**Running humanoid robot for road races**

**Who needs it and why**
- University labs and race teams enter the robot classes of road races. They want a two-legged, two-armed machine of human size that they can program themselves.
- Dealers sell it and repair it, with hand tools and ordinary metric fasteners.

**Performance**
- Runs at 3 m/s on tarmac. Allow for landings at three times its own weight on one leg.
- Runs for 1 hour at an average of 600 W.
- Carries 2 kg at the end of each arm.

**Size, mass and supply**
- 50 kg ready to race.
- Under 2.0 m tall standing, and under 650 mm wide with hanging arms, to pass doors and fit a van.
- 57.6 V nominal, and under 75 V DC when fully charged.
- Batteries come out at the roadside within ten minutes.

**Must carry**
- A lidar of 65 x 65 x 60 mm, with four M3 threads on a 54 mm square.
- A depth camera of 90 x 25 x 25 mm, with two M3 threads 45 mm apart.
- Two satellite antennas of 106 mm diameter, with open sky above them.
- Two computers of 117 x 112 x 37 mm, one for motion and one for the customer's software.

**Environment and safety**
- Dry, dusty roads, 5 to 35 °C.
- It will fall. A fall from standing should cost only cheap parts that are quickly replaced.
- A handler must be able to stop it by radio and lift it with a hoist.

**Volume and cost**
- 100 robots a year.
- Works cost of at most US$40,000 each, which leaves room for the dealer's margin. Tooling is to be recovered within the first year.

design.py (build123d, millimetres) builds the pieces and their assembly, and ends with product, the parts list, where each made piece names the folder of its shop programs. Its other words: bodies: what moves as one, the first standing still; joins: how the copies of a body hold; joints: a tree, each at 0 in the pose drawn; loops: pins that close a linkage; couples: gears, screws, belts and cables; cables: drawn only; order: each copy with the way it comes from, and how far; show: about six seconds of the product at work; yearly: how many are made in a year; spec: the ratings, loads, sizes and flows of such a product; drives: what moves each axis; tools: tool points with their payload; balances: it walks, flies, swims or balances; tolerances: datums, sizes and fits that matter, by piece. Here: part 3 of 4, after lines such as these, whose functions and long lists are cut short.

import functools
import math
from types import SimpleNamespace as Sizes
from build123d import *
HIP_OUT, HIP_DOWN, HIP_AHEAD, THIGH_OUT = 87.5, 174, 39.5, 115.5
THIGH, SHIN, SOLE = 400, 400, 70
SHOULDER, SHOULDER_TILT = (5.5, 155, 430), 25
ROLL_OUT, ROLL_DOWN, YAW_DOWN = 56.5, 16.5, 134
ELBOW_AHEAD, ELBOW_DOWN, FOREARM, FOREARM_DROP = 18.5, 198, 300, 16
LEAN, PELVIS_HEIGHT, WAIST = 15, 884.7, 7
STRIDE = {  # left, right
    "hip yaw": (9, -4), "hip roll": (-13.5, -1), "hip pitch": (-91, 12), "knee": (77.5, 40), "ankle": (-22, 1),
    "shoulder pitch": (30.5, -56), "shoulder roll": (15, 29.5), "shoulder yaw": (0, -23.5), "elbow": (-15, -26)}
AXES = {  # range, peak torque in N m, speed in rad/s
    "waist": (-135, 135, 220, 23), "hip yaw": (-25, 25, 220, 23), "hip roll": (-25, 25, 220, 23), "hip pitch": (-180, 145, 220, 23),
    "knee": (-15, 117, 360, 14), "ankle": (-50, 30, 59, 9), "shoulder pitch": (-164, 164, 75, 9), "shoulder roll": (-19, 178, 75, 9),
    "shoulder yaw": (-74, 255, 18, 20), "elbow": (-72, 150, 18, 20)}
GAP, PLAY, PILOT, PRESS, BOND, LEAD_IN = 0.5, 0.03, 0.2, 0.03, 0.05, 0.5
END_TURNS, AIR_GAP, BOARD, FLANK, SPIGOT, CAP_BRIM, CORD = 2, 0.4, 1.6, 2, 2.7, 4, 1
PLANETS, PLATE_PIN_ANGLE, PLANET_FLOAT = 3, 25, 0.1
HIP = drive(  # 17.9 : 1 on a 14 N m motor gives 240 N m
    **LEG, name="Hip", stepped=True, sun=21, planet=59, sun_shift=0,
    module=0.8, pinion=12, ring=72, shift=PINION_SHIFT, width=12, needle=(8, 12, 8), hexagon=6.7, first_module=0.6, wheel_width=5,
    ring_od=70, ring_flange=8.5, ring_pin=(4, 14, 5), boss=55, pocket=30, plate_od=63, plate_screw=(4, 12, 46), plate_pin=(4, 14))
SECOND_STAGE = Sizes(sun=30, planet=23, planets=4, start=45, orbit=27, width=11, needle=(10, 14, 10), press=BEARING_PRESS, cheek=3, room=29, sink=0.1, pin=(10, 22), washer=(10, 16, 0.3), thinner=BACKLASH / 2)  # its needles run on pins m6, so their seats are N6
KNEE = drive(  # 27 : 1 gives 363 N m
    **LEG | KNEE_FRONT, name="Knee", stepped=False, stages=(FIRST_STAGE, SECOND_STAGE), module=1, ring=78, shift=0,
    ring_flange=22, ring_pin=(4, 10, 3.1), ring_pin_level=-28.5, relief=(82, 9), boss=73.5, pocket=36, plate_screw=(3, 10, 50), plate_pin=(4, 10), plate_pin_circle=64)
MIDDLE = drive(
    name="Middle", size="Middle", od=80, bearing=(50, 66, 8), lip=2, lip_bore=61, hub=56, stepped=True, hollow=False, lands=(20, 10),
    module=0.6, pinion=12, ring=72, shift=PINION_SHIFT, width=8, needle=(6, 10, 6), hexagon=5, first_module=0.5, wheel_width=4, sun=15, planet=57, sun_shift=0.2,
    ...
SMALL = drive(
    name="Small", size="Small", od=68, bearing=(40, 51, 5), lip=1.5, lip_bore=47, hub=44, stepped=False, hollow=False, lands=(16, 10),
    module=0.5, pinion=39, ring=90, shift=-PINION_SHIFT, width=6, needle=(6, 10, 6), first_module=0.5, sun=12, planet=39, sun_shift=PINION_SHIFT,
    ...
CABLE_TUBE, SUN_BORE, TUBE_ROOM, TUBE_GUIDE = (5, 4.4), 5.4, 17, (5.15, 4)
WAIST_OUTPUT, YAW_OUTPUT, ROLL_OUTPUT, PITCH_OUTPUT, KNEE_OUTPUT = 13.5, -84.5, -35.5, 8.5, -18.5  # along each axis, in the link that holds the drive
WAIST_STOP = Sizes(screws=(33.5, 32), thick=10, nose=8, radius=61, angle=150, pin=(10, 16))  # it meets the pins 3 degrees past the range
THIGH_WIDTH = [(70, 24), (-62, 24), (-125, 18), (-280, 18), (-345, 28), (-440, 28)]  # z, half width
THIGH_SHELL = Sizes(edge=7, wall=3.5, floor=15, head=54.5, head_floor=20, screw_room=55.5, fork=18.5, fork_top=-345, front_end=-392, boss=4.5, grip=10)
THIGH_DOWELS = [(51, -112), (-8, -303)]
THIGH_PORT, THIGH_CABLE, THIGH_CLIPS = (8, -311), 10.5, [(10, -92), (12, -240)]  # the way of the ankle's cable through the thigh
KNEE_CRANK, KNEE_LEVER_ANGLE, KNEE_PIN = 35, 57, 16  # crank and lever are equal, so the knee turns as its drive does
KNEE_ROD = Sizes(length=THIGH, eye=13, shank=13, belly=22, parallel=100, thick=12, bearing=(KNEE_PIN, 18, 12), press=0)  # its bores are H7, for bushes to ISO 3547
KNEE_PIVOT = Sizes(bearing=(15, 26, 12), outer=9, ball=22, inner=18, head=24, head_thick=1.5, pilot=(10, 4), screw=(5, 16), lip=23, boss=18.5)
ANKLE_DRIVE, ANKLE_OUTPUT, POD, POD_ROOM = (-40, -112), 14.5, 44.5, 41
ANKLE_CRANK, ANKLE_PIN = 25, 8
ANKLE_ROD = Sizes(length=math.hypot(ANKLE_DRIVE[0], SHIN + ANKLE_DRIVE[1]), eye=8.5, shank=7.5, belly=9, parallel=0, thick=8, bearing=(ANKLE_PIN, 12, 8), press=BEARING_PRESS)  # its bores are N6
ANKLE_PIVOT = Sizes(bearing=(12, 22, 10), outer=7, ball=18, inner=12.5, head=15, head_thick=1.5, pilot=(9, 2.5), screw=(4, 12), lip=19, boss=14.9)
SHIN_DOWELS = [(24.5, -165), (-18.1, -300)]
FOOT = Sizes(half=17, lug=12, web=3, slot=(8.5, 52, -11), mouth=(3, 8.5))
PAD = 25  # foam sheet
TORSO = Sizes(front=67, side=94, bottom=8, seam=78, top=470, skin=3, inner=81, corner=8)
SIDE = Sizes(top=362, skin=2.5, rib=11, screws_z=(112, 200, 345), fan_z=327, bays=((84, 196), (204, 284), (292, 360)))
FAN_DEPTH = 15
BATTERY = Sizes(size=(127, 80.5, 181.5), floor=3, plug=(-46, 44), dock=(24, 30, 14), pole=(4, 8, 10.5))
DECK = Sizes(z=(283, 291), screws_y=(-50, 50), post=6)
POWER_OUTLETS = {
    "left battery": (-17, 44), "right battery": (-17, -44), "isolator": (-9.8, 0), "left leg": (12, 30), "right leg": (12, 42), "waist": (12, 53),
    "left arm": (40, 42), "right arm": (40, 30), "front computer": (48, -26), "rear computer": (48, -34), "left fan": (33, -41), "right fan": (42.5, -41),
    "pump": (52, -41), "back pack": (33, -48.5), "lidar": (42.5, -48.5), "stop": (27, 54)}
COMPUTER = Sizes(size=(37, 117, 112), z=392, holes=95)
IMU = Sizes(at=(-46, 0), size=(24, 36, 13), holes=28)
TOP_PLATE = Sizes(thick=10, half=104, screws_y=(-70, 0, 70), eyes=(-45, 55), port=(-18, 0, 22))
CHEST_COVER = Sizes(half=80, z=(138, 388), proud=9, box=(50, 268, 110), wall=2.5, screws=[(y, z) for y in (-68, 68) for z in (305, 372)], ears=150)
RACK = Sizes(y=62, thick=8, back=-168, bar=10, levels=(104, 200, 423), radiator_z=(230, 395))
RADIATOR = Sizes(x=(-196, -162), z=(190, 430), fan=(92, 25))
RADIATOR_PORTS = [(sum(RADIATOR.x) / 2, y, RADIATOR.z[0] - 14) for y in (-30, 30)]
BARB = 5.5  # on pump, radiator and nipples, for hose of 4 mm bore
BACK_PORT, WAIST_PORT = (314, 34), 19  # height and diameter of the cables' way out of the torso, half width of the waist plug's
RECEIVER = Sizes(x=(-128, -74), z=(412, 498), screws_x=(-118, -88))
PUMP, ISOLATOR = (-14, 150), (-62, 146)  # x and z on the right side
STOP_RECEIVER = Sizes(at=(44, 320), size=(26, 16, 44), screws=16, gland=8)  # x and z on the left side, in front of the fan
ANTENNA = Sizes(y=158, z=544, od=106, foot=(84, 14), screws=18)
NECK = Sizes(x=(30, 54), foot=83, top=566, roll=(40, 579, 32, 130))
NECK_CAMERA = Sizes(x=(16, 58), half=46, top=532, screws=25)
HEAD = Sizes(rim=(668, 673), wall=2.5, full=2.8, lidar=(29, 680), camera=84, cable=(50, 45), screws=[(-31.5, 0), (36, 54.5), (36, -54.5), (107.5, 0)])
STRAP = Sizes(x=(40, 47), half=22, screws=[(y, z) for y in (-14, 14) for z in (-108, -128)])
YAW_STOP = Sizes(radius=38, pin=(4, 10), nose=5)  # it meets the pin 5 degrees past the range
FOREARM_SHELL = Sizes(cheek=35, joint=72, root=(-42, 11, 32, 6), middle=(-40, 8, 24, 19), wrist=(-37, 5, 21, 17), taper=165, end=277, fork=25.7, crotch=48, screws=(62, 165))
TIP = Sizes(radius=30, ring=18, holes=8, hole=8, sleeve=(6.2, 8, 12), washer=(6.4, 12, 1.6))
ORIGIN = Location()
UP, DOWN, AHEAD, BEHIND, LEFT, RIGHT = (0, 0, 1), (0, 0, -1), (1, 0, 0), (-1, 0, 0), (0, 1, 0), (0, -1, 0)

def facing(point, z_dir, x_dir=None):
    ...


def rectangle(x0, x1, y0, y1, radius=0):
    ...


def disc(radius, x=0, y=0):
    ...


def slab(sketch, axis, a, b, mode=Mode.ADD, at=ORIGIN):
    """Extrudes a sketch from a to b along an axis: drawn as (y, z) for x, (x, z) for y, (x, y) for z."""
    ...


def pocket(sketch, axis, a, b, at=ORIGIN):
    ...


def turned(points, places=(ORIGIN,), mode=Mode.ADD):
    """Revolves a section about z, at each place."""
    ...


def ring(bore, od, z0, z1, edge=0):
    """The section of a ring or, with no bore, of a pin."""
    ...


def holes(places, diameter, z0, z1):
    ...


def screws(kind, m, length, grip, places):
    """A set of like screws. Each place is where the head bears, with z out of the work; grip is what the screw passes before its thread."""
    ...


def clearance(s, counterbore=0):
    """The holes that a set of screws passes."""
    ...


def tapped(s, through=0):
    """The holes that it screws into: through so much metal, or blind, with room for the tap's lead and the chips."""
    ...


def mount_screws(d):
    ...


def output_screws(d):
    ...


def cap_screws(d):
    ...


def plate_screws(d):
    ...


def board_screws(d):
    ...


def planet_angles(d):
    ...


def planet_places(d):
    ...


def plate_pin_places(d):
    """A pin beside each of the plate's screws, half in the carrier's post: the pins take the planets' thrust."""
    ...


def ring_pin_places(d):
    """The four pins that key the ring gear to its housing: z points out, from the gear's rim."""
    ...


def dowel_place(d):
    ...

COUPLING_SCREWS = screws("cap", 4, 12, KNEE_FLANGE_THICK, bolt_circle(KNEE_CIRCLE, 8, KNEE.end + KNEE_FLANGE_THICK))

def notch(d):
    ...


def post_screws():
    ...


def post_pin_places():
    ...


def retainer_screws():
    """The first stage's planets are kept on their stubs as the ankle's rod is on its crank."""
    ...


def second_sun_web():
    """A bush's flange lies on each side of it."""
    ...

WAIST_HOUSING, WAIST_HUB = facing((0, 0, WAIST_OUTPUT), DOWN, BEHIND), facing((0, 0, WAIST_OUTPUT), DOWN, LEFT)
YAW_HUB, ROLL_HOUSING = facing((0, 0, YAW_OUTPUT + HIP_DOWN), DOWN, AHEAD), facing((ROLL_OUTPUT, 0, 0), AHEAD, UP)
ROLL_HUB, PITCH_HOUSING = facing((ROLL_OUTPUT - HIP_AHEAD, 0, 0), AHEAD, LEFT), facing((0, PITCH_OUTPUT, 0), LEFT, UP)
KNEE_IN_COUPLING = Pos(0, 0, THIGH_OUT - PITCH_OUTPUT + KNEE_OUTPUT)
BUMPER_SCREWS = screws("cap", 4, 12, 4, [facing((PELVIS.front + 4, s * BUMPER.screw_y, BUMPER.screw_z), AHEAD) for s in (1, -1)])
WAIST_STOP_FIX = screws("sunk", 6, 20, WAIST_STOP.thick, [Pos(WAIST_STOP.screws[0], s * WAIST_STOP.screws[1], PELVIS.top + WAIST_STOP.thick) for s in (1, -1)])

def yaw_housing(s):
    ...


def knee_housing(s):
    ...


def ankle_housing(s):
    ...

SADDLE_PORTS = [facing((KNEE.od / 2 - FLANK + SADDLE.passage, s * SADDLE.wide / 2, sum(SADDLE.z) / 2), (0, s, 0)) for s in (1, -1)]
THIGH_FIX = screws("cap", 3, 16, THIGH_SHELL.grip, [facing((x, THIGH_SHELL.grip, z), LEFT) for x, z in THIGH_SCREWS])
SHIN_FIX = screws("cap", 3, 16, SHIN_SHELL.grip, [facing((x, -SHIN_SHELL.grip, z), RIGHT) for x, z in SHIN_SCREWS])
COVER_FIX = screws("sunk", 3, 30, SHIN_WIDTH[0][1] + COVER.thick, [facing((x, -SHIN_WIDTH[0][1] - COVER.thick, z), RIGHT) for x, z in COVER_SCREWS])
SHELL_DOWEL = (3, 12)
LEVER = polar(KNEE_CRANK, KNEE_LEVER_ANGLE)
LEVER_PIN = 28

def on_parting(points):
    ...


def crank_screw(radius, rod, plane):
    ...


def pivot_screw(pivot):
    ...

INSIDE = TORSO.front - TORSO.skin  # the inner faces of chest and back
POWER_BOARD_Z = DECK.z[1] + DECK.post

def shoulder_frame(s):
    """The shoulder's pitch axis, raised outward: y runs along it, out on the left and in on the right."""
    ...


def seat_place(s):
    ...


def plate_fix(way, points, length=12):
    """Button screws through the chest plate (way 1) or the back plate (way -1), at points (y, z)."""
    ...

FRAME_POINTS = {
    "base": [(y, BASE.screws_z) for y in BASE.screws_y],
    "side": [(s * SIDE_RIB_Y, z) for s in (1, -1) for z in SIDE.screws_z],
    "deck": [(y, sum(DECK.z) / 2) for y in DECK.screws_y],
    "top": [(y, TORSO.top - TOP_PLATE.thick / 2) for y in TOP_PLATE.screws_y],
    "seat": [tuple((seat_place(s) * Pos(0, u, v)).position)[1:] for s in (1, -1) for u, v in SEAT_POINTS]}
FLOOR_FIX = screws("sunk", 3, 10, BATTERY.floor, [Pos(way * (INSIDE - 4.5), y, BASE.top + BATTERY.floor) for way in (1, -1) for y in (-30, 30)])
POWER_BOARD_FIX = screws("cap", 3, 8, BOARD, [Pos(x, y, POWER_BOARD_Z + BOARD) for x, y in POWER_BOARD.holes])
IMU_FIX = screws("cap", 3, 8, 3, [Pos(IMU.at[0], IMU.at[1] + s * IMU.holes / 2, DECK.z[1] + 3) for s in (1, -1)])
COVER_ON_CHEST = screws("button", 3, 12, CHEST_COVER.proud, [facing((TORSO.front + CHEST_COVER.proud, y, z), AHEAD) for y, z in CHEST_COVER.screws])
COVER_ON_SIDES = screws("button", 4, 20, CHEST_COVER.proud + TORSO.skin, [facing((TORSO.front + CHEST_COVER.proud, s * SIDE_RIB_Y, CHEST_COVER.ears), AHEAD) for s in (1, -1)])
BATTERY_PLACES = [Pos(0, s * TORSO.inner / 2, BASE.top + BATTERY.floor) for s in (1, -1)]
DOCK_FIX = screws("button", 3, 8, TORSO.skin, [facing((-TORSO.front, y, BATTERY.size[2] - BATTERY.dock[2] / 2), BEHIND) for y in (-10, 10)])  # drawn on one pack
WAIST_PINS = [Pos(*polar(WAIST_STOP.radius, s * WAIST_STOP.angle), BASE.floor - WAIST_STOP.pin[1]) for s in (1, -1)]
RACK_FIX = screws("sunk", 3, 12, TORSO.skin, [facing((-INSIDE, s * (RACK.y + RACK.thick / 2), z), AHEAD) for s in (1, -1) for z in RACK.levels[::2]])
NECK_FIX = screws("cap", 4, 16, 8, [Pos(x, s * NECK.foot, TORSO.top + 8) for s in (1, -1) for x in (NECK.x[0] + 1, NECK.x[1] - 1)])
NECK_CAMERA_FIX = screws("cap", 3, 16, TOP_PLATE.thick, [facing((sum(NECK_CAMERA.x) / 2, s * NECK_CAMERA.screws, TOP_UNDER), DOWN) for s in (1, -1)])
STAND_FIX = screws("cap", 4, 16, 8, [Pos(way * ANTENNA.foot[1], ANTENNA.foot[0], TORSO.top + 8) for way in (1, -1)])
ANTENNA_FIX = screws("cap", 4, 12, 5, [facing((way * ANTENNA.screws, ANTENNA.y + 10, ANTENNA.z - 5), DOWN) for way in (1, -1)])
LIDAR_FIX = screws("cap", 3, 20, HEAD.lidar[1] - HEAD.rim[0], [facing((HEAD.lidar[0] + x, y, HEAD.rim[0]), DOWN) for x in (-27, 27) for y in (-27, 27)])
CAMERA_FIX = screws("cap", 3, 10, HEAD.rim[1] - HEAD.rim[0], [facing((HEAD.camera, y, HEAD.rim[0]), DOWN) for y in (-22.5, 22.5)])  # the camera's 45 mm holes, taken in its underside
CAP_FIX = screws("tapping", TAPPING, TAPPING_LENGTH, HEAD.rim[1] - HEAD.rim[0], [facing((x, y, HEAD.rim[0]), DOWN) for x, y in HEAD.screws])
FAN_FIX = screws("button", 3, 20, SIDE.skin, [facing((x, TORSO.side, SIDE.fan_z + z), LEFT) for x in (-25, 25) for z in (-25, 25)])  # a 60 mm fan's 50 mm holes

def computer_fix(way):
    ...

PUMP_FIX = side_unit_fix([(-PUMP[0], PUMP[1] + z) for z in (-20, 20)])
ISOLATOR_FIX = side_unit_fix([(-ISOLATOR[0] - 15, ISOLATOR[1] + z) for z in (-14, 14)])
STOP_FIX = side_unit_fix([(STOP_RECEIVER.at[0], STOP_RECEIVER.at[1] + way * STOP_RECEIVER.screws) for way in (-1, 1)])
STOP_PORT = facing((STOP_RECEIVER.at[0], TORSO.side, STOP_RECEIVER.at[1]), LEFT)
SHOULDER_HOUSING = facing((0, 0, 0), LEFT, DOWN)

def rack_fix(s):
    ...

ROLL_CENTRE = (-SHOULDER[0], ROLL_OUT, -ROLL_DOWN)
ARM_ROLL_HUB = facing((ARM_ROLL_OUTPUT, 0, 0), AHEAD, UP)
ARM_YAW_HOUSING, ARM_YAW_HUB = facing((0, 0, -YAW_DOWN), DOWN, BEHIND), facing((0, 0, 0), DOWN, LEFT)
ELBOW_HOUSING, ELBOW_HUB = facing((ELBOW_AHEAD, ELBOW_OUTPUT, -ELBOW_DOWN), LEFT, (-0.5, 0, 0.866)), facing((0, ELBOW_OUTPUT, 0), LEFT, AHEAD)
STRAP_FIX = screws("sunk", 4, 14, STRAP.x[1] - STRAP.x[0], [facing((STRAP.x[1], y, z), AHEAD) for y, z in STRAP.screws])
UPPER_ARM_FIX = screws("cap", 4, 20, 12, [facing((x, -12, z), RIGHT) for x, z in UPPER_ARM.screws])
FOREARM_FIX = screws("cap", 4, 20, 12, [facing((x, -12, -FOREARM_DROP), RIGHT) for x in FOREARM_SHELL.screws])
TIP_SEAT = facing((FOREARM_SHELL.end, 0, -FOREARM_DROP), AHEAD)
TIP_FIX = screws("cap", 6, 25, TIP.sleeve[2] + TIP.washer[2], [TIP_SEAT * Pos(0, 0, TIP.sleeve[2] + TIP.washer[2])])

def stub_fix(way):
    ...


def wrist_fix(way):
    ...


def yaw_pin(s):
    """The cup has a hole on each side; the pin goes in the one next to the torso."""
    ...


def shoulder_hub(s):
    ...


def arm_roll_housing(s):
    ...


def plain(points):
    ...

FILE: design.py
def make_cable_clip():
    """Drawn on its sticky face, with the cable along y."""
    with BuildPart() as part:
        slab(rectangle(-6, 6, -6, 6, 1), "z", 0, 1.2)
        slab((rectangle(-3.2, 3.2, 1, 7.7, 1) - disc(2, 0, THIGH_SHELL.floor - THIGH_CABLE)), "y", -3, 3)
    return part.part


def make_drive_plug(d):
    """The rubber boot round the contacts that go into the driver's sockets. It grips the cables."""
    with BuildPart() as part:
        slab(notch(d) & disc(d.od / 2), "z", -d.length, d.board - BOARD)
        pocket(disc(d.board_od / 2 - GAP), "z", d.floor - d.length, d.board)
    return part.part


def make_stator(d):
    """A laminated core with a coil on each tooth."""
    bore = d.rotor[0] + 2 * AIR_GAP
    coil = math.pi * bore / d.coils / 2 - 0.4
    yoke = math.sqrt((d.stator / 2 - 2.6) ** 2 - coil ** 2)
    with BuildPart() as part:
        turned(ring(bore, d.stator, *d.core))
        for k in range(d.coils):
            slab(rectangle(bore / 2 + 0.4, yoke, -coil, coil), "z", d.core[0] + END_TURNS, d.core[1] - END_TURNS, at=Rot(0, 0, k * 360 / d.coils))
    return part.part


def make_magnet_ring(d):
    return plain(ring(*d.rotor[::-1], d.core[0] + GAP, d.core[1] + GAP))


def make_encoder_ring(d):
    return plain(ring(d.encoder, d.rotor[1], d.core[1], d.core[1] - 2))


def make_output_magnet():
    return plain(ring(CABLE_TUBE[0] + BOND, TUBE_ROOM - 1, HIP.board + 3.1, HIP.board - 4.9))


def make_o_ring(d):
    """The cap's spigot squeezes it by a fifth."""
    with BuildPart() as part:
        with Locations((0, 0, d.end + 0.675 * CORD)):
            Torus((d.stator + 0.8 * CORD) / 2, CORD / 2)
    return part.part


def make_hose_nipple():
    return plain([(2.5, -5), (5, -5), (5, 0), (8, 0), (8, 4), (4.5, 4), (BARB, 9), (4.5, 12), (2.5, 12)])


POLES = [facing((BATTERY.dock[0] - INSIDE, way * BATTERY.pole[2], BATTERY.size[2] - BATTERY.dock[2] / 2), AHEAD) for way in (1, -1)]


def make_battery():
    long, wide, high = BATTERY.size
    with BuildPart() as part:
        slab(rectangle(-long / 2, long / 2, -wide / 2, wide / 2, 6), "z", 0, high)
        pocket(rectangle(-26, 26, 8, 30, 5), "x", long / 2 - 10, long / 2)  # finger grip
        deep, across, tall = BATTERY.dock
        pocket(rectangle(-long, deep - INSIDE + GAP, -across / 2 - GAP, across / 2 + GAP), "z", high - tall - GAP, high)  # its socket
        holes(POLES, BATTERY.pole[0], 0, BATTERY.pole[1] + GAP)
    return part.part


def make_battery_dock():
    """The pack slides onto its two poles."""
    (deep, across, tall), top = BATTERY.dock, BATTERY.size[2]
    with BuildPart() as part:
        slab(rectangle(-across / 2, across / 2, top - tall, top), "x", -INSIDE, deep - INSIDE)
        chamfer(part.edges().group_by(Axis.X)[-1], 1)
        turned(ring(0, BATTERY.pole[0], -1, BATTERY.pole[1], LEAD_IN), POLES)
        tapped(DOCK_FIX)
    return part.part

def make_computer():
    deep, wide, high = COMPUTER.size
    with BuildPart() as part:
        slab(rectangle(-wide / 2, wide / 2, COMPUTER.z - high / 2, COMPUTER.z + high / 2, 8), "x", INSIDE - deep, INSIDE)
        for k in range(-4, 5):
            pocket(rectangle(-wide, wide, COMPUTER.z + 10 * k - 2, COMPUTER.z + 10 * k + 2), "x", INSIDE - deep, INSIDE - deep + 6)
        tapped(computer_fix(1))
    return part.part


def make_inertial_sensor():
    (x, y), (long, wide, high), z = IMU.at, IMU.size, DECK.z[1]
    with BuildPart() as part:
        slab(rectangle(x - long / 2, x + long / 2, y - wide / 2, y + wide / 2, 3), "z", z, z + IMU_FIX.grip)
        slab(rectangle(x - long / 2, x + long / 2, y - 10, y + 10, 2), "z", z, z + high)
        clearance(IMU_FIX)
    return part.part


def make_fan():
    face = TORSO.side - SIDE.skin
    at = facing((0, face, SIDE.fan_z), RIGHT, AHEAD)
    with BuildPart() as part:
        slab(rectangle(-30, 30, -30, 30, 5.5) - disc(28.5), "z", 0, FAN_DEPTH, at=at)
        slab(disc(13), "z", 0, 14, at=at)
        for k in range(7):
            slab(rectangle(12, 29, -3, 3), "z", 2, 4, at=at * Rot(0, 0, k * 360 / 7))
        holes(FAN_FIX.places, 3.6, -FAN_FIX.length, 0)
    return part.part


def make_radiator():
    (back, front), (low, high), (fan, deep) = RADIATOR.x, RADIATOR.z, RADIATOR.fan
    with BuildPart() as part:
        slab(rectangle(back, front, low, high, 8), "y", -RACK.y, RACK.y)
        for k in range(-5, 6):
            pocket(rectangle(10 * k - 2.5, 10 * k + 2.5, low + 22, high - 26), "x", back, back + 5)
        for way in (1, -1):
            z = (low + high) / 2 + way * (fan / 2 + GAP)
            slab(rectangle(-fan / 2, fan / 2, z - fan / 2, z + fan / 2, 7) - (disc(fan / 2 - 3, 0, z) - disc(21, 0, z)), "x", front, front + deep)
            tapped(radiator_fix(way))
        turned(ring(3, BARB, 0, 15), [Pos(*port) for port in RADIATOR_PORTS])
    return part.part


def radiator_fix(s):
    return screws("button", 4, 16, RACK.thick, rack_fix(s).places[:2])


def receiver_fix(s):
    return screws("button", 4, 16, RACK.thick, rack_fix(s).places[2:])


def make_receiver():
    (back, front), (low, high) = RECEIVER.x, RECEIVER.z
    with BuildPart() as part:
        slab(rectangle(back, front, low, high, 6), "y", -RACK.y, RACK.y)
        for k in range(1, 6):
            x = back + k * (front - back) / 6
            pocket(rectangle(x - 2, x + 2, high - 5, high), "y", -RACK.y + 8, RACK.y - 8)
        for s in (1, -1):
            tapped(receiver_fix(s))
            turned(ring(0, 9, -1, 12), [facing((front - 14, s * RACK.y, high - 18), (0, s, 0))])
    return part.part


def make_pump():
    """Drawn on the left side panel, like its screws; that panel is turned round to the right."""
    x, z = -PUMP[0], PUMP[1]
    with BuildPart() as part:
        turned([(0, 0), (56, 0), (56, 16, 3), (40, 16), (40, 24, 3), (16, 24), (16, 29, 1), (0, 29)], [facing((x, TORSO.side, z), LEFT)])
        for way in (1, -1):
            turned(ring(0, BARB, 0, 36), [facing((x + 12, TORSO.side + 8, z), (0, 0, way))])
        tapped(PUMP_FIX)
    return part.part


def make_isolator():
    x, z = -ISOLATOR[0], ISOLATOR[1]
    with BuildPart() as part:
        slab(rectangle(x - 12, x + 14, z - 22, z + 22, 3), "y", TORSO.side, TORSO.side + 20)
        slab(rectangle(x - 19, x, z - 19, z + 19, 2), "y", TORSO.side, TORSO.side + 8)
        pocket(rectangle(x, x + 2, z - 22, z + 22), "y", TORSO.side + 18, TORSO.side + 20)
        tapped(ISOLATOR_FIX)
    return part.part


def make_stop_receiver():
    """Its gland leads the cable through the left side panel."""
    (x, z), (long, deep, high) = STOP_RECEIVER.at, STOP_RECEIVER.size
    with BuildPart() as part:
        slab(rectangle(x - long / 2, x + long / 2, z - high / 2, z + high / 2, 4), "y", TORSO.side, TORSO.side + deep)
        turned(ring(0, STOP_RECEIVER.gland, -SIDE.skin - 1.5, 1), [STOP_PORT])
        tapped(STOP_FIX)
    return part.part


def make_antenna():
    a = ANTENNA
    with BuildPart() as part:
        turned([(0, 0), (a.od - 12, 0), (a.od, 4), (a.od, 9, 2), (a.od - 26, 13), (a.od - 32, 26, 4), (0, 28)], [Pos(0, a.y, a.z)])
        tapped(ANTENNA_FIX)
    return part.part


def make_neck_camera():
    c = NECK_CAMERA
    with BuildPart() as part:
        slab(rectangle(-c.half, c.half, TORSO.top, c.top, 5), "x", *c.x)
        for s in (1, -1):
            pocket(rectangle(s * 8, s * 38, TORSO.top + 14, c.top - 12, 4), "x", c.x[1] - 2, c.x[1])
        tapped(NECK_CAMERA_FIX)
    return part.part


def make_neck_roll():
    x, z, diameter, length = NECK.roll
    with BuildPart() as part:
        turned(ring(12, diameter, -length / 2, length / 2, 4), [facing((x, 0, z), LEFT)])
    return part.part


def make_lidar():
    x, z = HEAD.lidar
    with BuildPart() as part:
        slab(rectangle(x - 32.5, x + 32.5, -32.5, 32.5, 5), "z", z, z + 33)
        with Locations((x, 0, z - 2)):
            Sphere(25)
        tapped(LIDAR_FIX)
    return part.part


def make_depth_camera():
    z = HEAD.rim[1]
    with BuildPart() as part:
        slab(rectangle(-45, 45, z, z + 25, 9), "x", HEAD.camera - 12.5, HEAD.camera + 12.5)
        tapped(CAMERA_FIX)
    return part.part


def make_lifting_eye():
    """DIN 580 M8."""
    with BuildPart() as part:
        turned([(0, -13), (8, -13), (8, 0), (20, 0), (16, 8), (0, 8)])
        with Locations(Pos(0, 0, 18) * Rot(90, 0, 0)):
            Torus(14, 4)
    return part.part


# ================================================================ where each copy stands, what holds it, and the order
PLACES, BODIES, JOINS, JOINTS, COUPLES, LOOPS, DRIVES, ORDER, FRAMES = {}, {"torso": []}, [], [], [], [], [], [], {}
SCREW_KINDS = {"cap": ("Cap screw", "ISO4762 M"), "sunk": ("Countersunk screw", "ISO10642 M"), "button": ("Button screw", "ISO7380 M"), "tapping": ("Tapping screw", "TAPPING ")}
SCREWS, SOCKETS = {}, {}


def way_of(frame, direction=UP):
    return [round(v, 6) for v in (frame * Pos(*direction)).position - frame.position]


def point_of(frame, point=(0, 0, 0)):
    return [round(v, 4) for v in (frame * Pos(*point)).position]


def copy(piece, body, place):
    PLACES.setdefault(piece, []).append(place)
    BODIES.setdefault(body, []).append(f"{piece}-{len(PLACES[piece])}")
    return BODIES[body][-1]


def last(piece):
    return f"{piece}-{len(PLACES[piece])}"


def step(steps, names, way=None, travel=0):
    steps.append({"put": names, **({"from": way, "travel": travel} if way else {})})


def put(steps, piece, body, places, way=None, travel=0, join=None):
    """Places copies in one step; join names the copy that holds them, and how."""
    names = [copy(piece, body, place) for place in (places if isinstance(places, list) else [places])]
    step(steps, names, way, travel)
    if join:
        JOINS.extend([name, join[0], join[1]] for name in names)
    return names if isinstance(places, list) else names[0]


def put_group(steps, name, built, way=None, travel=0, path=None):
    steps.append({"group": name, "steps": built})
    steps.append({"put": ["@" + name], "path": path}) if path else step(steps, ["@" + name], way, travel)


def fasten(steps, body, frame, s):
    piece = f"{SCREW_KINDS[s.kind][0]} {'' if s.kind == 'tapping' else 'M'}{s.m:g}x{s.length:g}" + ", thread lock" * (s.kind != "tapping")
    SCREWS[piece] = s
    put(steps, piece, body, [frame * place for place in s.places], way_of(frame * s.places[0]), s.length + 30)


def put_bearing(steps, piece, place, outer, inner, way, travel, fit="press"):
    """A bearing's two rings; outer and inner are each (body, the copy that it sits on)."""
    names = [copy(f"{piece} {ring_name} ring", body, place) for ring_name, (body, _) in (("outer", outer), ("inner", inner))]
    step(steps, names, way, travel)
    JOINS.extend([name, on, fit] for name, (_, on) in zip(names, (outer, inner)) if on)
    return names


def hinge(name, on, moves, frame, axis, **more):
    JOINTS.append({"name": name, "type": "hinge", "on": on, "moves": moves, "at": point_of(frame), "axis": list(axis), **more})


def driven(name, kind, angle, on, moves, frame, axis):
    FRAMES[moves] = frame
    low, high = AXES[kind][:2]
    hinge(name, on, moves, frame, way_of(frame, axis), range=[low - angle, high - angle])
    return JOINTS[-1]["axis"]


def sun_angle(d, stage, ring_angle):
    """Where a sun stands against its carrier, with the ring gear at an angle to that carrier."""
    return stage.start + 180 / stage.sun * (stage.planet % 2 == 0) - (ring_angle - stage.start) * d.ring / stage.sun


def put_planets(steps, name, d, output, flange, ring_angle, cage, annulus, axis, shaft):
    """One carrier's planets. Gives the planet that the rotor's sun drives, and that sun's place."""
    out, back, far, needle = way_of(flange), way_of(flange, DOWN), d.length + 30, "Needle bearing {}x{}x{}".format(*d.needle)
    planet_turn = ring_angle * d.ring / d.pinion
    sun_turn = 180 / d.sun * (d.planet % 2 == 0) - planet_turn * d.planet / d.sun
    planets = [flange * place for place in planet_places(d)]
    planet_bodies = [f"{name} planet {k + 1}" for k in range(PLANETS)]
    turned_planets = [p * Rot(0, 0, planet_turn) for p in planets]
    if d.stepped:
        built = []
        plate = put(built, f"{d.size} carrier plate", output, flange)
        put(built, needle, output, [p * Pos(0, 0, d.plate) for p in planets], back, 20, (plate, "press"))
        pinions = [copy(f"{d.size} planet pinion", body, place) for body, place in zip(planet_bodies, turned_planets)]
        step(built, pinions, out, 40)
        wheels = [copy(f"{d.name} planet wheel", body, place) for body, place in zip(planet_bodies, turned_planets)]
        step(built, wheels, back, 20)
        JOINS.extend([wheel, pinion, "press"] for wheel, pinion in zip(wheels, pinions))
        put_group(steps, f"{name} plate", built, back, far)
        fasten(steps, output, flange, plate_screws(d))
    else:
        pinions = wheels = []
        for body, place in zip(planet_bodies, turned_planets):
            built = []
            pinions.append(put(built, "Small planet", body, place))
            put(built, needle, body, place * Pos(0, 0, d.teeth[1]), back, 20, (pinions[-1], "press"))
            put_group(steps, body, built, back, far)
        put(steps, "Small planet pin", output, planets, back, far, (cage, "press"))
    for body, place, pinion in zip(planet_bodies, planets, pinions):
        hinge(body, output, body, place * Pos(0, 0, sum(d.teeth) / 2), axis)
        COUPLES.append({"follows": body, "drive": shaft, "ratio": -d.ring / d.pinion, "between": [pinion, annulus]})
    return wheels[0], flange * Rot(0, 0, sun_turn)


def put_stages(steps, name, d, output, flange, ring_angle, cage, annulus, axis, shaft):
    """The knee's two stages, from the output back. Gives the planet that the rotor's sun drives, and that sun's place."""
    (first, second), out, back, far = d.stages, way_of(flange), way_of(flange, DOWN), d.length + 30

    def put_stage(steps, piece, label, stage, carrier_body, frame, angle, carrier_ratio):
        planets = []
        for k, (place, start) in enumerate(zip(planet_places(stage), planet_angles(stage))):
            body, built = f"{name} {label} planet {k + 1}", []
            middle = frame * place * Pos(0, 0, sum(stage.teeth) / 2)
            planets.append(put(built, piece, body, frame * place * Rot(0, 0, (angle - start) * d.ring / stage.planet)))
            put(built, "Needle bearing {}x{}x{}".format(*stage.needle), body, middle * Pos(0, 0, -stage.needle[2] / 2), back, 20, (planets[-1], "press"))
            put_group(steps, body, built, back, far)
            hinge(body, carrier_body, body, middle, axis)
            COUPLES.append({"follows": body, "drive": shaft, "ratio": -carrier_ratio * d.ring / stage.planet, "between": [planets[-1], annulus]})
        return planets[0]

    pins = [flange * place for place in planet_places(second)]
    put(steps, "Planet thrust washer", output, [p * Pos(0, 0, second.floor - second.washer[2]) for p in pins], back, far)
    planet = put_stage(steps, "Knee second planet", "second", second, output, flange, ring_angle, 1)
    put(steps, "Planet thrust washer", output, [p * Pos(0, 0, d.post) for p in pins], back, far)
    put(steps, "Knee carrier plate", output, flange, back, far)
    fasten(steps, output, flange, post_screws())

    built, body, turn = [], f"{name} first carrier", sun_angle(d, second, ring_angle)
    frame, (floor, end) = flange * Rot(0, 0, turn), second_sun_web()
    sun = put(built, "Knee second sun", body, frame)
    put(built, "Sun bush", body, frame * Pos(0, 0, floor), out, 30, (sun, "press"))
    put(built, "Sun bush", body, frame * Pos(0, 0, end) * Rot(180, 0, 0), back, 20, (sun, "press"))
    put(built, "Knee first carrier", body, frame, back, 20, (sun, "glue"))
    hinge(body, output, body, frame * Pos(0, 0, (floor + end) / 2), axis)
    COUPLES.append({"follows": body, "drive": shaft, "ratio": second.ratio - 1, "between": [sun, planet]})
    put(built, "Knee planet race", body, [frame * place for place in planet_places(first)], back, 20)
    wheel = put_stage(built, "Knee planet wheel", "first", first, body, frame, ring_angle - turn, second.ratio)
    put(built, "Knee planet retainer", body, [frame * place for place in retainer_screws().places], back, 20)
    fasten(built, body, frame, retainer_screws())
    put_group(steps, body, built, back, far)
    return wheel, frame * Rot(0, 0, sun_angle(d, first, ring_angle - turn))


def build_drive(name, kind, d, housing_name, fixed, case, output, flange, axis, shaft=None):
    """One drive, built aside. Its case frame is on the body fixed, its flange frame on the body output; shaft is the joint of a crank."""
    steps, out, back, rotor = [], way_of(case), way_of(case, DOWN), f"{name} rotor"
    motor, shaft = "Leg" if d.hollow else d.size, shaft or name
    x = way_of(flange.inverse() * case, AHEAD)
    planets = [flange * place for place in planet_places(d)]
    far = d.length + 30
    SOCKETS[name] = fixed, case, d

    shell = put(steps, housing_name, fixed, case)
    built = []
    cage = put(built, f"{d.output_size} carrier", output, flange)
    put_bearing(built, f"{d.output_size} output bearing", flange, (fixed, shell), (output, cage), out, 20)
    put(built, f"Hardened pin {d.dowel[0]}x{d.dowel[1]}", output, flange * dowel_place(d) * Pos(0, 0, -d.dowel[1] / 2), out, 20, (cage, "press"))
    if d.stepped:
        put(built, "Needle bearing {}x{}x{}".format(*d.needle), output, [p * Pos(0, 0, d.flange) for p in planets], back, 30, (cage, "press"))
        put(built, "Hardened pin {}x{}".format(*d.plate_pin), output, [flange * p * Pos(0, 0, -d.plate_pin[1] / 2) for p in plate_pin_places(d)], back, 30, (cage, "press"))
    if d.stages:
        put(built, "Hardened pin {}x{}".format(*SECOND_STAGE.pin), output, [p * Pos(0, 0, d.plate) for p in planets], back, 30, (cage, "press"))
        put(built, "Hardened pin {}x{}".format(*d.plate_pin), output, [flange * p for p in post_pin_places()], back, 30, (cage, "press"))
    if d.hollow:
        tube = put(built, "Cable tube", output, flange, back, far, (cage, "glue"))
    put_group(steps, f"{name} output", built, back if d.lip else out, far)
    annulus = put(steps, f"{d.output_size} ring gear", fixed, case, back, far, (shell, "press"))
    for place in ring_pin_places(d):
        key = put(steps, "Hardened pin {}x{}".format(*d.ring_pin), fixed, case * place * Pos(0, 0, 0.3 - d.ring_pin[2]), way_of(case * place), 30, (shell, "press"))
        if d.stepped or d.stages:
            JOINS.append([key, annulus, "press"])

    wheel, place = (put_stages if d.stages else put_planets)(steps, name, d, output, flange, math.degrees(math.atan2(x[1], x[0])), cage, annulus, axis, shaft)
    stator = put(steps, f"{motor} stator", fixed, case, back, far, (shell, "glue"))
    put(steps, f"{d.size} O-ring", fixed, case, back, 20)

    spinning, built = [], []
    sun = put(spinning, f"{d.name} sun shaft", rotor, place)
    spider = put(spinning, f"{d.name} rotor hub", rotor, place, out, 40, (sun, "glue"))
    magnets = put(spinning, f"{motor} rotor", rotor, place, back, 40, (spider, "glue"))
    put(spinning, f"{d.size} encoder ring", rotor, place, back, 20, (spider, "glue"))
    cap = put(built, f"{d.size} rear cap" + " black" * (housing_name.endswith("black") or kind == "hip roll"), fixed, case)
    put(built, "Leg thermal pad" if d.hollow else "Arm thermal pad", fixed, case * Pos(0, 0, d.floor - d.length), out, 20, (cap, "glue"))
    put(built, "Leg driver board" if d.hollow else "Arm driver board", fixed, case * Pos(0, 0, d.board) * Rot(180, 0, 0), out, 40)
    fasten(built, fixed, case, board_screws(d))
    for z in d.journals[:0:-1]:
        put_bearing(built, f"{d.size} rotor bearing", case * Pos(0, 0, z), (fixed, cap), (rotor, sun), out, 30)
    put_group(built, rotor, spinning, out, 40)
    put_group(steps, f"{name} motor end", built, back, far)
    fasten(steps, fixed, case, cap_screws(d))
    if d.hollow:
        put(steps, "Output encoder magnet", output, flange, back, 20, (tube, "glue"))
        put(steps, "Tube guide", fixed, case, back, 20, (cap, "press"))
    # the plug comes with the limb's cable, and is pushed home in peelable silicone once the drive is mounted
    put(steps, "Leg drive plug" if d.hollow else "Arm drive plug", fixed, case * Pos(0, 0, 0 if d.hollow else SMALL.length - d.length), way_of(case, AHEAD), 40, (cap, "glue"))

    hinge(rotor, fixed, rotor, case * Pos(0, 0, d.journals[1]), axis)
    COUPLES.append({"follows": rotor, "drive": shaft, "ratio": d.ratio, "between": [sun, wheel]})
    peak, speed = AXES[kind][2:]
    DRIVES.append({"joint": name, "by": [stator, magnets], "rated": round(peak * d.lasting), "peak": peak, "speed": round(math.degrees(speed))})
    return steps


def mount_drive(steps, name, kind, d, housing_name, fixed, case, output, flange, axis, shaft=None, path=None):
    built = build_drive(name, kind, d, housing_name, fixed, case, output, flange, axis, shaft)
    put_group(steps, f"{name} drive", built, way_of(case, DOWN), 120, path)
    fasten(steps, fixed, case, mount_screws(d))


def put_pivot(steps, name, pivot, frame, cheeks, cheek_body, inner_body):
    """Two spherical plain bearings in the cheeks, and the shaft that clamps the link between them."""
    piece = f"{name} bearing"
    for way, cheek in zip((1, -1), cheeks):
        put_bearing(steps, piece, frame * Rot(90 - 90 * way, 0, 0) * Pos(0, 0, pivot.inner), (cheek_body, cheek), (inner_body, None), way_of(frame, (0, 0, way)), 20)
    put(steps, f"{name} shaft", inner_body, frame, way_of(frame, DOWN), 80)
    put(steps, f"{name} shaft cap", inner_body, frame * pivot_screw(pivot).places[0], way_of(frame), 20)
    fasten(steps, inner_body, frame, pivot_screw(pivot))


def rod_group(name, rod, body, frame):
    built = []
    bar = put(built, f"{name} rod", body, frame)
    put(built, "Knee rod bush" if rod is KNEE_ROD else "Needle bearing {}x{}x{}".format(*rod.bearing), body, [frame * Pos(x, 0, -rod.thick / 2) for x in (0, rod.length)], way_of(frame), 30, (bar, "press"))
    return built


def retain(steps, name, body, flange, radius, rod, plane):
    s = crank_screw(radius, rod, plane)
    put(steps, f"{name} rod retainer", body, flange * s.places[0], way_of(flange), 20)
    fasten(steps, body, flange, s)


def sided(s, fix):
    """Screws drawn on the left, for either side."""
    flip = lambda v: (v[0], s * v[1], v[2])
    return screws(fix.kind, fix.m, fix.length, fix.grip, [facing(flip(point_of(p)), flip(way_of(p))) for p in fix.places])


def dowels(steps, body, frame, points, shell, way):
    put(steps, "Dowel {}x{}".format(*SHELL_DOWEL), body, [frame * place * Pos(0, 0, -SHELL_DOWEL[1] / 2) for place in on_parting(points)], way, 20, (shell, "press"))


def build_leg(side, s):
    q = {kind: angles[s < 0] for kind, angles in STRIDE.items()}
    Side, turn = side.title(), Rot(90 - 90 * s, 0, 0)
    yaw_link, roll_link, thigh, shin, foot = (f"{side} {link}" for link in ("hip yaw link", "hip roll link", "thigh", "shin", "foot"))
    yaw = PELVIS_FRAME * Pos(0, s * HIP_OUT, -HIP_DOWN) * Rot(0, 0, s * q["hip yaw"])
    roll = yaw * Pos(HIP_AHEAD, 0, 0) * Rot(s * q["hip roll"], 0, 0)
    pitch = roll * Pos(0, s * THIGH_OUT, 0) * Rot(0, q["hip pitch"], 0)
    knee = pitch * Pos(0, 0, -THIGH) * Rot(0, q["knee"], 0)
    ankle = knee * Pos(0, 0, -SHIN) * Rot(0, q["ankle"], 0)
    outward, inward = way_of(pitch, (0, s, 0)), way_of(pitch, (0, -s, 0))

    name = f"{side} hip yaw"
    axis = driven(name, "hip yaw", q["hip yaw"], "pelvis", yaw_link, yaw, (0, 0, s))
    mount_drive(PELVIS_STEPS, name, "hip yaw", HIP, "Hip housing black", "pelvis", PELVIS_FRAME * yaw_housing(s), yaw_link, yaw * YAW_HUB, axis)
    name = f"{side} hip roll"
    put(LEG_STEPS, "Hip yaw bracket", yaw_link, yaw, way_of(yaw, DOWN), 120)
    fasten(LEG_STEPS, yaw_link, yaw * YAW_HUB, output_screws(HIP))
    axis = driven(name, "hip roll", q["hip roll"], yaw_link, roll_link, roll, (s, 0, 0))
    mount_drive(LEG_STEPS, name, "hip roll", HIP, "Hip housing", yaw_link, yaw * ROLL_HOUSING * Rot(0, 0, s * 90), roll_link, roll * turn * ROLL_HUB, axis)
    put(LEG_STEPS, "Hip cradle", roll_link, roll * turn, way_of(roll, AHEAD), 200)
    fasten(LEG_STEPS, roll_link, roll * turn * ROLL_HUB, output_screws(HIP))
    name, case = f"{side} hip pitch", pitch * knee_housing(s)
    cup = case * KNEE_IN_COUPLING.inverse()
    axis = driven(name, "hip pitch", q["hip pitch"], roll_link, thigh, pitch, LEFT)
    mount_drive(LEG_STEPS, name, "hip pitch", HIP, "Hip housing", roll_link, roll * turn * PITCH_HOUSING * Rot(0, 0, -90), thigh, cup, axis,
                path=[[29.5 * v for v in inward], [200 * v for v in way_of(roll, AHEAD)]])
    put(OUTER_LEG_STEPS, "Knee coupling", thigh, cup, outward, 60)
    fasten(OUTER_LEG_STEPS, thigh, cup, output_screws(HIP))

    # knee: drive, crank and rod
    steps, name = OUTER_LEG_STEPS, f"{side} knee"
    crank_body, rod_body = f"{name} crank", f"{name} rod"
    axis = driven(name, "knee", q["knee"], thigh, shin, knee, LEFT)
    swing = pitch * Rot(0, q["knee"], 0)
    flange = swing * facing((0, s * KNEE_OUTPUT, 0), (0, s, 0), (LEVER[0], 0, LEVER[1]))
    rod_frame = Pos(*point_of(swing, (LEVER[0], 0, LEVER[1]))) * Location((0, 0, 0), pitch.orientation) * facing((0, 0, 0), (0, s, 0), DOWN)
    hinge(crank_body, thigh, crank_body, flange, axis)
    hinge(rod_body, crank_body, rod_body, rod_frame, axis)
    LOOPS.append({"between": [rod_body, shin], "at": point_of(rod_frame, (KNEE_ROD.length, 0, 0)), "axis": axis})
    built = build_drive(name, "knee", KNEE, "Knee housing", thigh, case, crank_body, flange, axis, crank_body)
    put_group(steps, f"{name} drive", built, outward, 120)
    fasten(steps, thigh, case, COUPLING_SCREWS)
    built = []
    put(built, "Coolant block", thigh, case, join=(last("Knee housing"), "glue"))
    for port in SADDLE_PORTS:
        put(built, "Hose nipple", thigh, case * port, way_of(case * port), 20)
    put_group(steps, f"{name} coolant block", built, path=[[2.5 * v for v in way_of(case, AHEAD)], [80 * v for v in outward]])
    inner = put(steps, f"{Side} inner thigh shell", thigh, pitch, outward, 60)
    fasten(steps, thigh, case, mount_screws(KNEE))
    dowels(steps, thigh, pitch, THIGH_DOWELS, inner, outward)
    put(steps, "Knee crank", crank_body, flange, outward, 60)
    fasten(steps, crank_body, flange, output_screws(KNEE))

    # shin and foot, built aside
    lower, name = [], f"{side} ankle"
    ankle_crank, ankle_rod = f"{name} crank", f"{name} rod"
    axis = driven(name, "ankle", q["ankle"], shin, foot, ankle, LEFT)
    swing = knee * Pos(ANKLE_DRIVE[0], 0, ANKLE_DRIVE[1]) * Rot(0, q["ankle"], 0)
    ankle_flange = swing * facing((0, s * ANKLE_OUTPUT, 0), (0, -s, 0), AHEAD)
    link = Pos(*point_of(swing, (ANKLE_CRANK, 0, 0))) * Location((0, 0, 0), knee.orientation) * facing((0, 0, 0), (0, -s, 0), (-ANKLE_DRIVE[0], 0, -SHIN - ANKLE_DRIVE[1]))
    hinge(ankle_crank, shin, ankle_crank, ankle_flange, axis)
    hinge(ankle_rod, ankle_crank, ankle_rod, link, axis)
    LOOPS.append({"between": [ankle_rod, foot], "at": point_of(link, (ANKLE_ROD.length, 0, 0)), "axis": axis})
    outer_shin = put(lower, f"{Side} outer shin shell", shin, knee)
    mount_drive(lower, name, "ankle", MIDDLE, "Middle housing", shin, knee * ankle_housing(s), ankle_crank, ankle_flange, axis, ankle_crank)
    put(lower, "Ankle crank", ankle_crank, ankle_flange, inward, 40)
    fasten(lower, ankle_crank, ankle_flange, output_screws(MIDDLE))
    built = []
    sole = put(built, "Foot", foot, ankle)
    put(built, "Heel pad", foot, ankle, way_of(ankle, DOWN), 30, (sole, "glue"))
    put(built, "Toe pad", foot, ankle, way_of(ankle, DOWN), 40, (sole, "glue"))
    put_group(built, ankle_rod, rod_group("Ankle", ANKLE_ROD, ankle_rod, link), way_of(link, BEHIND), 60)
    put(built, f"Hardened pin {ANKLE_PIN}x{2 * FOOT.lug}", foot, ankle * facing((ANKLE_CRANK, -FOOT.lug, 0), LEFT), inward, 40, (sole, "press"))
    put_group(lower, foot, built, inward, 60)
    retain(lower, "Ankle", ankle_crank, ankle_flange, ANKLE_CRANK, ANKLE_ROD, ANKLE_OUTPUT)
    put(lower, f"Hardened pin {KNEE_PIN}x{LEVER_PIN}", shin, knee * facing((LEVER[0], -LEVER_PIN / 2, LEVER[1]), LEFT), inward, 40, (outer_shin, "press"))
    put_group(lower, rod_body, rod_group("Knee", KNEE_ROD, rod_body, rod_frame), inward, 40)
    dowels(lower, shin, knee, SHIN_DOWELS, outer_shin, inward)
    inner_shin = put(lower, f"{Side} inner shin shell", shin, knee, inward, 50)
    fasten(lower, shin, knee, sided(s, SHIN_FIX))
    put(lower, f"{Side} ankle cover", shin, knee, inward, 40)
    fasten(lower, shin, knee, sided(s, COVER_FIX))
    put_pivot(lower, "Ankle", ANKLE_PIVOT, ankle * facing((0, 0, 0), (0, -s, 0), AHEAD), (inner_shin, outer_shin), shin, foot)

    put_group(steps, shin, lower, outward, 150)
    retain(steps, "Knee", crank_body, flange, KNEE_CRANK, KNEE_ROD, -KNEE_OUTPUT)
    built = []
    outer = put(built, f"{Side} outer thigh shell", thigh, pitch)
    put(built, "Cable clip", thigh, [pitch * facing((x, s * THIGH_SHELL.floor, z), (0, -s, 0), AHEAD) for x, z in THIGH_CLIPS], inward, 30, (outer, "glue"))
    put_group(steps, f"{side} outer thigh", built, outward, 120)
    fasten(steps, thigh, pitch, sided(s, THIGH_FIX))
    put_pivot(steps, "Knee", KNEE_PIVOT, knee * facing((0, 0, 0), (0, -s, 0), AHEAD), (inner, outer), thigh, shin)
    put(steps, "Hip pad", thigh, pitch * facing((0, s * THIGH_WIDTH[0][1], -4), (0, s, 0), (-s, 0, 0)), outward, 30, (outer, "glue"))


def build_arm(side, s):
    q = {kind: angles[s < 0] for kind, angles in STRIDE.items()}
    pitch_link, roll_link, upper, fore = (f"{side} {link}" for link in ("shoulder pitch link", "shoulder roll link", "upper arm", "forearm"))
    pitch = TORSO_FRAME * shoulder_frame(s) * Rot(0, q["shoulder pitch"], 0)
    roll = pitch * Pos(ROLL_CENTRE[0], s * ROLL_OUT, -ROLL_DOWN) * Rot(s * (q["shoulder roll"] - SHOULDER_TILT), 0, 0)
    yaw = roll * Pos(0, 0, -YAW_DOWN) * Rot(0, 0, s * q["shoulder yaw"])
    elbow = yaw * Pos(ELBOW_AHEAD, 0, -ELBOW_DOWN) * Rot(0, q["elbow"], 0)
    left, right, steps = way_of(yaw, LEFT), way_of(yaw, RIGHT), ARM_STEPS

    name, built, block = f"{side} shoulder pitch", [], TORSO_FRAME * seat_place(s)
    axis = driven(name, "shoulder pitch", q["shoulder pitch"], "torso", pitch_link, pitch, LEFT)
    put(built, "Shoulder seat", "torso", block)
    mount_drive(built, name, "shoulder pitch", MIDDLE, "Middle housing black", "torso", block * SHOULDER_HOUSING * Rot(0, 0, 90 - 90 * s), pitch_link, pitch * shoulder_hub(s), axis)
    put_group(SEAT_STEPS, f"{side} shoulder seat", built, way_of(TORSO_FRAME, AHEAD), 200)
    put(steps, f"{side.title()} shoulder bracket", pitch_link, pitch, way_of(pitch, (0, s, 0)), 80)
    fasten(steps, pitch_link, pitch * shoulder_hub(s), output_screws(MIDDLE))
    name, case = f"{side} shoulder roll", pitch * arm_roll_housing(s)
    axis = driven(name, "shoulder roll", q["shoulder roll"], pitch_link, roll_link, roll, (s, 0, 0))
    mount_drive(steps, name, "shoulder roll", MIDDLE, "Middle housing black", pitch_link, case, roll_link, roll * ARM_ROLL_HUB, axis)
    put(steps, f"{side.title()} shoulder hood", pitch_link, pitch * facing((0, s * ROLL_OUT, -ROLL_DOWN), AHEAD, DOWN), way_of(pitch, BEHIND), 120, (last("Middle housing black"), "glue"))
    strap = put(steps, "Shoulder strap", roll_link, roll, way_of(roll, AHEAD), 60)
    fasten(steps, roll_link, roll * ARM_ROLL_HUB, output_screws(MIDDLE))

    name, built = f"{side} shoulder yaw", []
    axis = driven(name, "shoulder yaw", q["shoulder yaw"], roll_link, upper, yaw, (0, 0, s))
    cup = put(built, "Arm yaw cup", roll_link, roll)
    put(built, "Hardened pin {}x{}".format(*YAW_STOP.pin), roll_link, roll * yaw_pin(s), way_of(roll, DOWN), 20, (cup, "press"))
    mount_drive(built, name, "shoulder yaw", SMALL, "Small housing black", roll_link, roll * ARM_YAW_HOUSING, upper, yaw * ARM_YAW_HUB, axis)
    put(built, "Arm flange", upper, yaw, way_of(yaw, DOWN), 40)
    fasten(built, upper, yaw * ARM_YAW_HUB, output_screws(SMALL))
    name = f"{side} elbow"
    axis = driven(name, "elbow", q["elbow"], upper, fore, elbow, LEFT)
    put(built, "Upper arm drive shell", upper, yaw, left, 50)
    fasten(built, upper, yaw, stub_fix(1))
    mount_drive(built, name, "elbow", SMALL, "Small housing black", upper, yaw * ELBOW_HOUSING, fore, elbow * ELBOW_HUB, axis)
    put(built, "Upper arm cover shell", upper, yaw, right, 50)
    fasten(built, upper, yaw, stub_fix(-1))
    fasten(built, upper, yaw, UPPER_ARM_FIX)
    shells = [put(built, "Forearm drive shell", fore, elbow, left, 70)]
    fasten(built, fore, elbow * ELBOW_HUB, output_screws(SMALL))
    shells.append(put(built, "Forearm cover shell", fore, elbow, right, 70))
    fasten(built, fore, elbow, FOREARM_FIX)
    put(built, "Wrist block", fore, elbow, way_of(elbow, AHEAD), 50)
    for way in (1, -1):
        fasten(built, fore, elbow, wrist_fix(way))
    tip = put(built, "Arm tip", fore, elbow, way_of(elbow, AHEAD), 30)
    put(built, "Tip sleeve", fore, elbow * TIP_SEAT, way_of(elbow, AHEAD), 60)
    put(built, "Tip washer", fore, elbow * TIP_SEAT * Pos(0, 0, TIP.sleeve[2]), way_of(elbow, AHEAD), 60)
    fasten(built, fore, elbow, TIP_FIX)
    put(built, "Elbow pad", fore, elbow * facing((0, s * FOREARM_SHELL.root[2], -4), (0, s, 0), AHEAD), left if s > 0 else right, 30, (shells[s < 0], "glue"))
    put_group(steps, upper, built, way_of(roll, DOWN), 80)
    fasten(steps, roll_link, roll, STRAP_FIX)
    put(steps, "Shoulder pad", roll_link, roll * facing((STRAP.x[1], 0, 0), AHEAD, LEFT), way_of(roll, AHEAD), 30, (strap, "glue"))
    TOOLS.append({"on": tip, "at": point_of(elbow, (FOREARM, 0, -FOREARM_DROP)), "payload_kg": 2})

def build_torso():
    """From the base up, against the back plate; the chest plate closes it."""
    t, steps, body = TORSO_FRAME, ORDER, "torso"
    up, ahead, behind, round_ = way_of(t), way_of(t, AHEAD), way_of(t, BEHIND), Rot(0, 0, 180)
    axis = driven("waist", "waist", WAIST, body, "pelvis", PELVIS_FRAME, DOWN)
    base = put(steps, "Torso base", body, t)
    put(steps, "Hardened pin {}x{}".format(*WAIST_STOP.pin), body, [t * place for place in WAIST_PINS], way_of(t, DOWN), 30, (base, "press"))
    mount_drive(steps, "waist", "waist", HIP, "Hip housing black", body, t * WAIST_HOUSING, "pelvis", PELVIS_FRAME * WAIST_HUB, axis)
    put(steps, "Battery floor", body, t, up, 30)
    fasten(steps, body, t, FLOOR_FIX)

    built = []
    plate = put(built, "Back plate", body, t)
    put(built, "Back grommet", body, t * facing((-TORSO.front, 0, BACK_PORT[0]), BEHIND), behind, 20, (plate, "snap"))
    for place in BATTERY_PLACES:
        put(built, "Battery dock", body, t * place, ahead, 30)
        fasten(built, body, t * place, DOCK_FIX)
    put(built, "Rack frame", body, [t, t * Pos(0, -2 * RACK.y - RACK.thick, 0)], behind, 30)
    fasten(built, body, t, RACK_FIX)
    put(built, "Computer", body, t * round_, ahead, 30)
    fasten(built, body, t, computer_fix(-1))
    put_group(steps, "back", built, behind, 60)
    fasten(steps, body, t, plate_fix(-1, FRAME_POINTS["base"]))
    for s, place in ((1, t), (-1, t * round_)):
        built = []
        put(built, "Torso side", body, place)
        put(built, "Fan", body, place, way_of(place, RIGHT), 30)
        fasten(built, body, place, FAN_FIX)
        put(built, "Fan nut", body, [place * head * Pos(0, 0, -SIDE.skin - FAN_DEPTH) * Rot(180, 0, 0) for head in FAN_FIX.places], way_of(place, RIGHT), 20)
        for piece, fix in [("Stop receiver", STOP_FIX)] if s > 0 else [("Coolant pump", PUMP_FIX), ("Isolator plug", ISOLATOR_FIX)]:
            put(built, piece, body, place, way_of(place, LEFT), 40)
            fasten(built, body, place, fix)
        put_group(steps, f"side {s}", built, way_of(place, LEFT), 100)
    built = []
    deck = put(built, "Deck", body, t)
    put(built, "Converter thermal pad", body, t * Pos(0, 0, DECK.z[1]), up, 20, (deck, "glue"))
    put(built, "Power board", body, t * Pos(0, 0, POWER_BOARD_Z), up, 30)
    fasten(built, body, t, POWER_BOARD_FIX)
    put(built, "Inertial sensor", body, t, up, 30)
    fasten(built, body, t, IMU_FIX)
    put_group(steps, "deck", built, ahead, 160)
    steps += SEAT_STEPS
    built = []
    plate = put(built, "Top plate", body, t)
    put(built, "Neck grommet", body, t * Pos(*TOP_PLATE.port[:2], TORSO.top), up, 20, (plate, "snap"))
    put(built, "Neck camera", body, t, up, 30)
    fasten(built, body, t, NECK_CAMERA_FIX)
    put_group(steps, "top", built, ahead, 160)
    rest = [p for part in ("side", "deck", "top", "seat") for p in FRAME_POINTS[part]]
    fasten(steps, body, t, plate_fix(-1, rest))
    built = []
    put(built, "Chest plate", body, t)
    put(built, "Computer", body, t, behind, 30)
    fasten(built, body, t, computer_fix(1))
    put_group(steps, "chest", built, ahead, 60)
    fasten(steps, body, t, plate_fix(1, FRAME_POINTS["base"] + rest))


def build_race_fit():
    t, steps, body = TORSO_FRAME, ORDER, "torso"
    up, ahead = way_of(t), way_of(t, AHEAD)
    put(steps, "Radiator", body, t, way_of(t, BEHIND), 80)
    put(steps, "Satellite receiver", body, t, up, 100)
    for s in (1, -1):
        fasten(steps, body, t, rack_fix(s))
    put(steps, "Lifting eye", body, [t * Pos(TOP_PLATE.eyes[0], s * TOP_PLATE.eyes[1], TORSO.top) for s in (1, -1)], up, 60)
    built = []
    frame = put(built, "Head frame", body, t)
    put(built, "Lidar", body, t, up, 50)
    fasten(built, body, t, LIDAR_FIX)
    put(built, "Depth camera", body, t, up, 50)
    fasten(built, body, t, CAMERA_FIX)
    put(built, "Head cap", body, t, up, 80)
    fasten(built, body, t, CAP_FIX)
    put(built, "Neck roll", body, t, way_of(t, LEFT), 140, (frame, "glue"))
    put_group(steps, "head", built, up, 120)
    fasten(steps, body, t, NECK_FIX)
    for place in (t, t * Rot(0, 0, 180)):
        built = []
        put(built, "Antenna stand", body, place)
        put(built, "Satellite antenna", body, place, up, 30)
        fasten(built, body, place, ANTENNA_FIX)
        put_group(steps, f"antenna {len(PLACES['Antenna stand'])}", built, up, 150)
        fasten(steps, body, place, STAND_FIX)
    put(steps, "Battery", body, [t * place for place in BATTERY_PLACES], ahead, 160)
    on = put(steps, "Chest cover", body, t, ahead, 60)
    fasten(steps, body, t, COVER_ON_CHEST)
    fasten(steps, body, t, COVER_ON_SIDES)
    for k in range(2):
        on = put(steps, "Chest pad", body, t * facing((CHEST_COVER.box[2] + k * PAD, 0, (CHEST_COVER.box[1] + CHEST_COVER.z[1] - 3) / 2), AHEAD, LEFT), ahead, 30, (on, "glue"))


PELVIS_FRAME = Pos(0, 0, PELVIS_HEIGHT) * Rot(0, LEAN, 0)
TORSO_FRAME = FRAMES["torso"] = PELVIS_FRAME * Rot(0, 0, WAIST)
PELVIS_STEPS, LEG_STEPS, OUTER_LEG_STEPS, SEAT_STEPS, ARM_STEPS, TOOLS = [], [], [], [], [], []
SIDES = (("left", 1), ("right", -1))
put(PELVIS_STEPS, "Pelvis", "pelvis", PELVIS_FRAME)
put(PELVIS_STEPS, "Waist stop", "pelvis", PELVIS_FRAME, way_of(PELVIS_FRAME), 40)
fasten(PELVIS_STEPS, "pelvis", PELVIS_FRAME, WAIST_STOP_FIX)
for side_name, sign in SIDES:
    build_arm(side_name, sign)
    build_leg(side_name, sign)
put(PELVIS_STEPS, "Pelvis bumper", "pelvis", PELVIS_FRAME, way_of(PELVIS_FRAME, AHEAD), 40)
fasten(PELVIS_STEPS, "pelvis", PELVIS_FRAME, BUMPER_SCREWS)
build_torso()
put_group(ORDER, "pelvis", PELVIS_STEPS, way_of(PELVIS_FRAME, DOWN), 60)
fasten(ORDER, "pelvis", PELVIS_FRAME * WAIST_HUB, output_screws(HIP))
ORDER += LEG_STEPS + OUTER_LEG_STEPS + ARM_STEPS
build_race_fit()
JOINTS.sort(key=lambda joint: joint["name"] != "waist")


def copies(piece, shape):
    return [place * shape for place in PLACES[piece]]


# ================================================================ cables and hoses
# Battery rail: two 57.6 V packs side by side, each behind a 30 A fuse on the power board; it passes the isolator plug and feeds the two rails below.
# The packs are taken out to be charged.
# Drive rail: 57.6 V, 30 A lasting, through the power board's switch. The stop receiver holds it closed without either computer,
# and opens it on a stop, a lost signal or a dead supply. The receiver's 5 V comes through the same plug.
# Once opened, the switch stays open until the isolator plug is pulled and put back.
# 19 V rail: 7 A from the power board, for both computers, fans, pump, satellite receiver and lidar. Cameras and inertial sensor live on their USB cables.
# Each drive's encoders are on the driver board in its rear cap. There are no brakes; without supply, switches on the board close and short the motor's windings.
# The stator's three phase leads and its thermistor's two are soldered to that board, and aren't drawn
# Each limb's cable holds the drive rail and an RS-485 pair. The pair leaves it at the power board's plug and goes on to the front computer.
# It is looped from drive to drive inside their plugs, and the last plug ends the bus; each knee has a cable of its own.
# Coolant: pump, right knee block, left knee block, radiator, pump.
CABLES = []


def on(body, *points, frame=ORIGIN):
    """Points of a cable on a body; a point is (x, y, z) or, where its direction is fixed, (x, y, z, direction)."""
    place = FRAMES[body] * frame
    return [(body, Vector(point_of(place, p[:3])), Vector(way_of(place, p[3])) if p[3:] else None) for p in points]


def back_along(run):
    return [(body, point, way and -way) for body, point, way in run[::-1]]


def leaving(name, lane, straight=0):
    """Out of the plug in a drive's cap."""
    body, case, d = SOCKETS[name]
    y, z = lane * d.window[0] / 4.5, (d.board - BOARD - d.length) / 2
    face = math.sqrt(((HIP if d.hollow else SMALL).od / 2) ** 2 - y * y)
    return on(body, *[(face + out, y, z, AHEAD) for out in sorted({0, straight})], frame=FRAMES[body].inverse() * case)


def entering(name, lane, straight=0):
    return back_along(leaving(name, lane, straight))


def outlet(name, dx=0, dy=0):
    x, y = POWER_OUTLETS[name]
    return on("torso", (x + dx, y + dy, POWER_BOARD_Z + BOARD, UP))


def through_port(y, z):
    return on("torso", (-TORSO.front, y, BACK_PORT[0] + z, BEHIND))


def cable(d, *runs, finish="black rubber"):
    points = [point for run in runs for point in run]
    through = []
    for k, (body, point, way) in enumerate(points):
        way = way or (points[k + 1][1] - point).normalized() + (point - points[k - 1][1]).normalized()
        through.append([body, [round(v, 2) for v in point], [round(v, 4) for v in way.normalized()]])
    CABLES.append({"d": d, "finish": finish, "through": through})
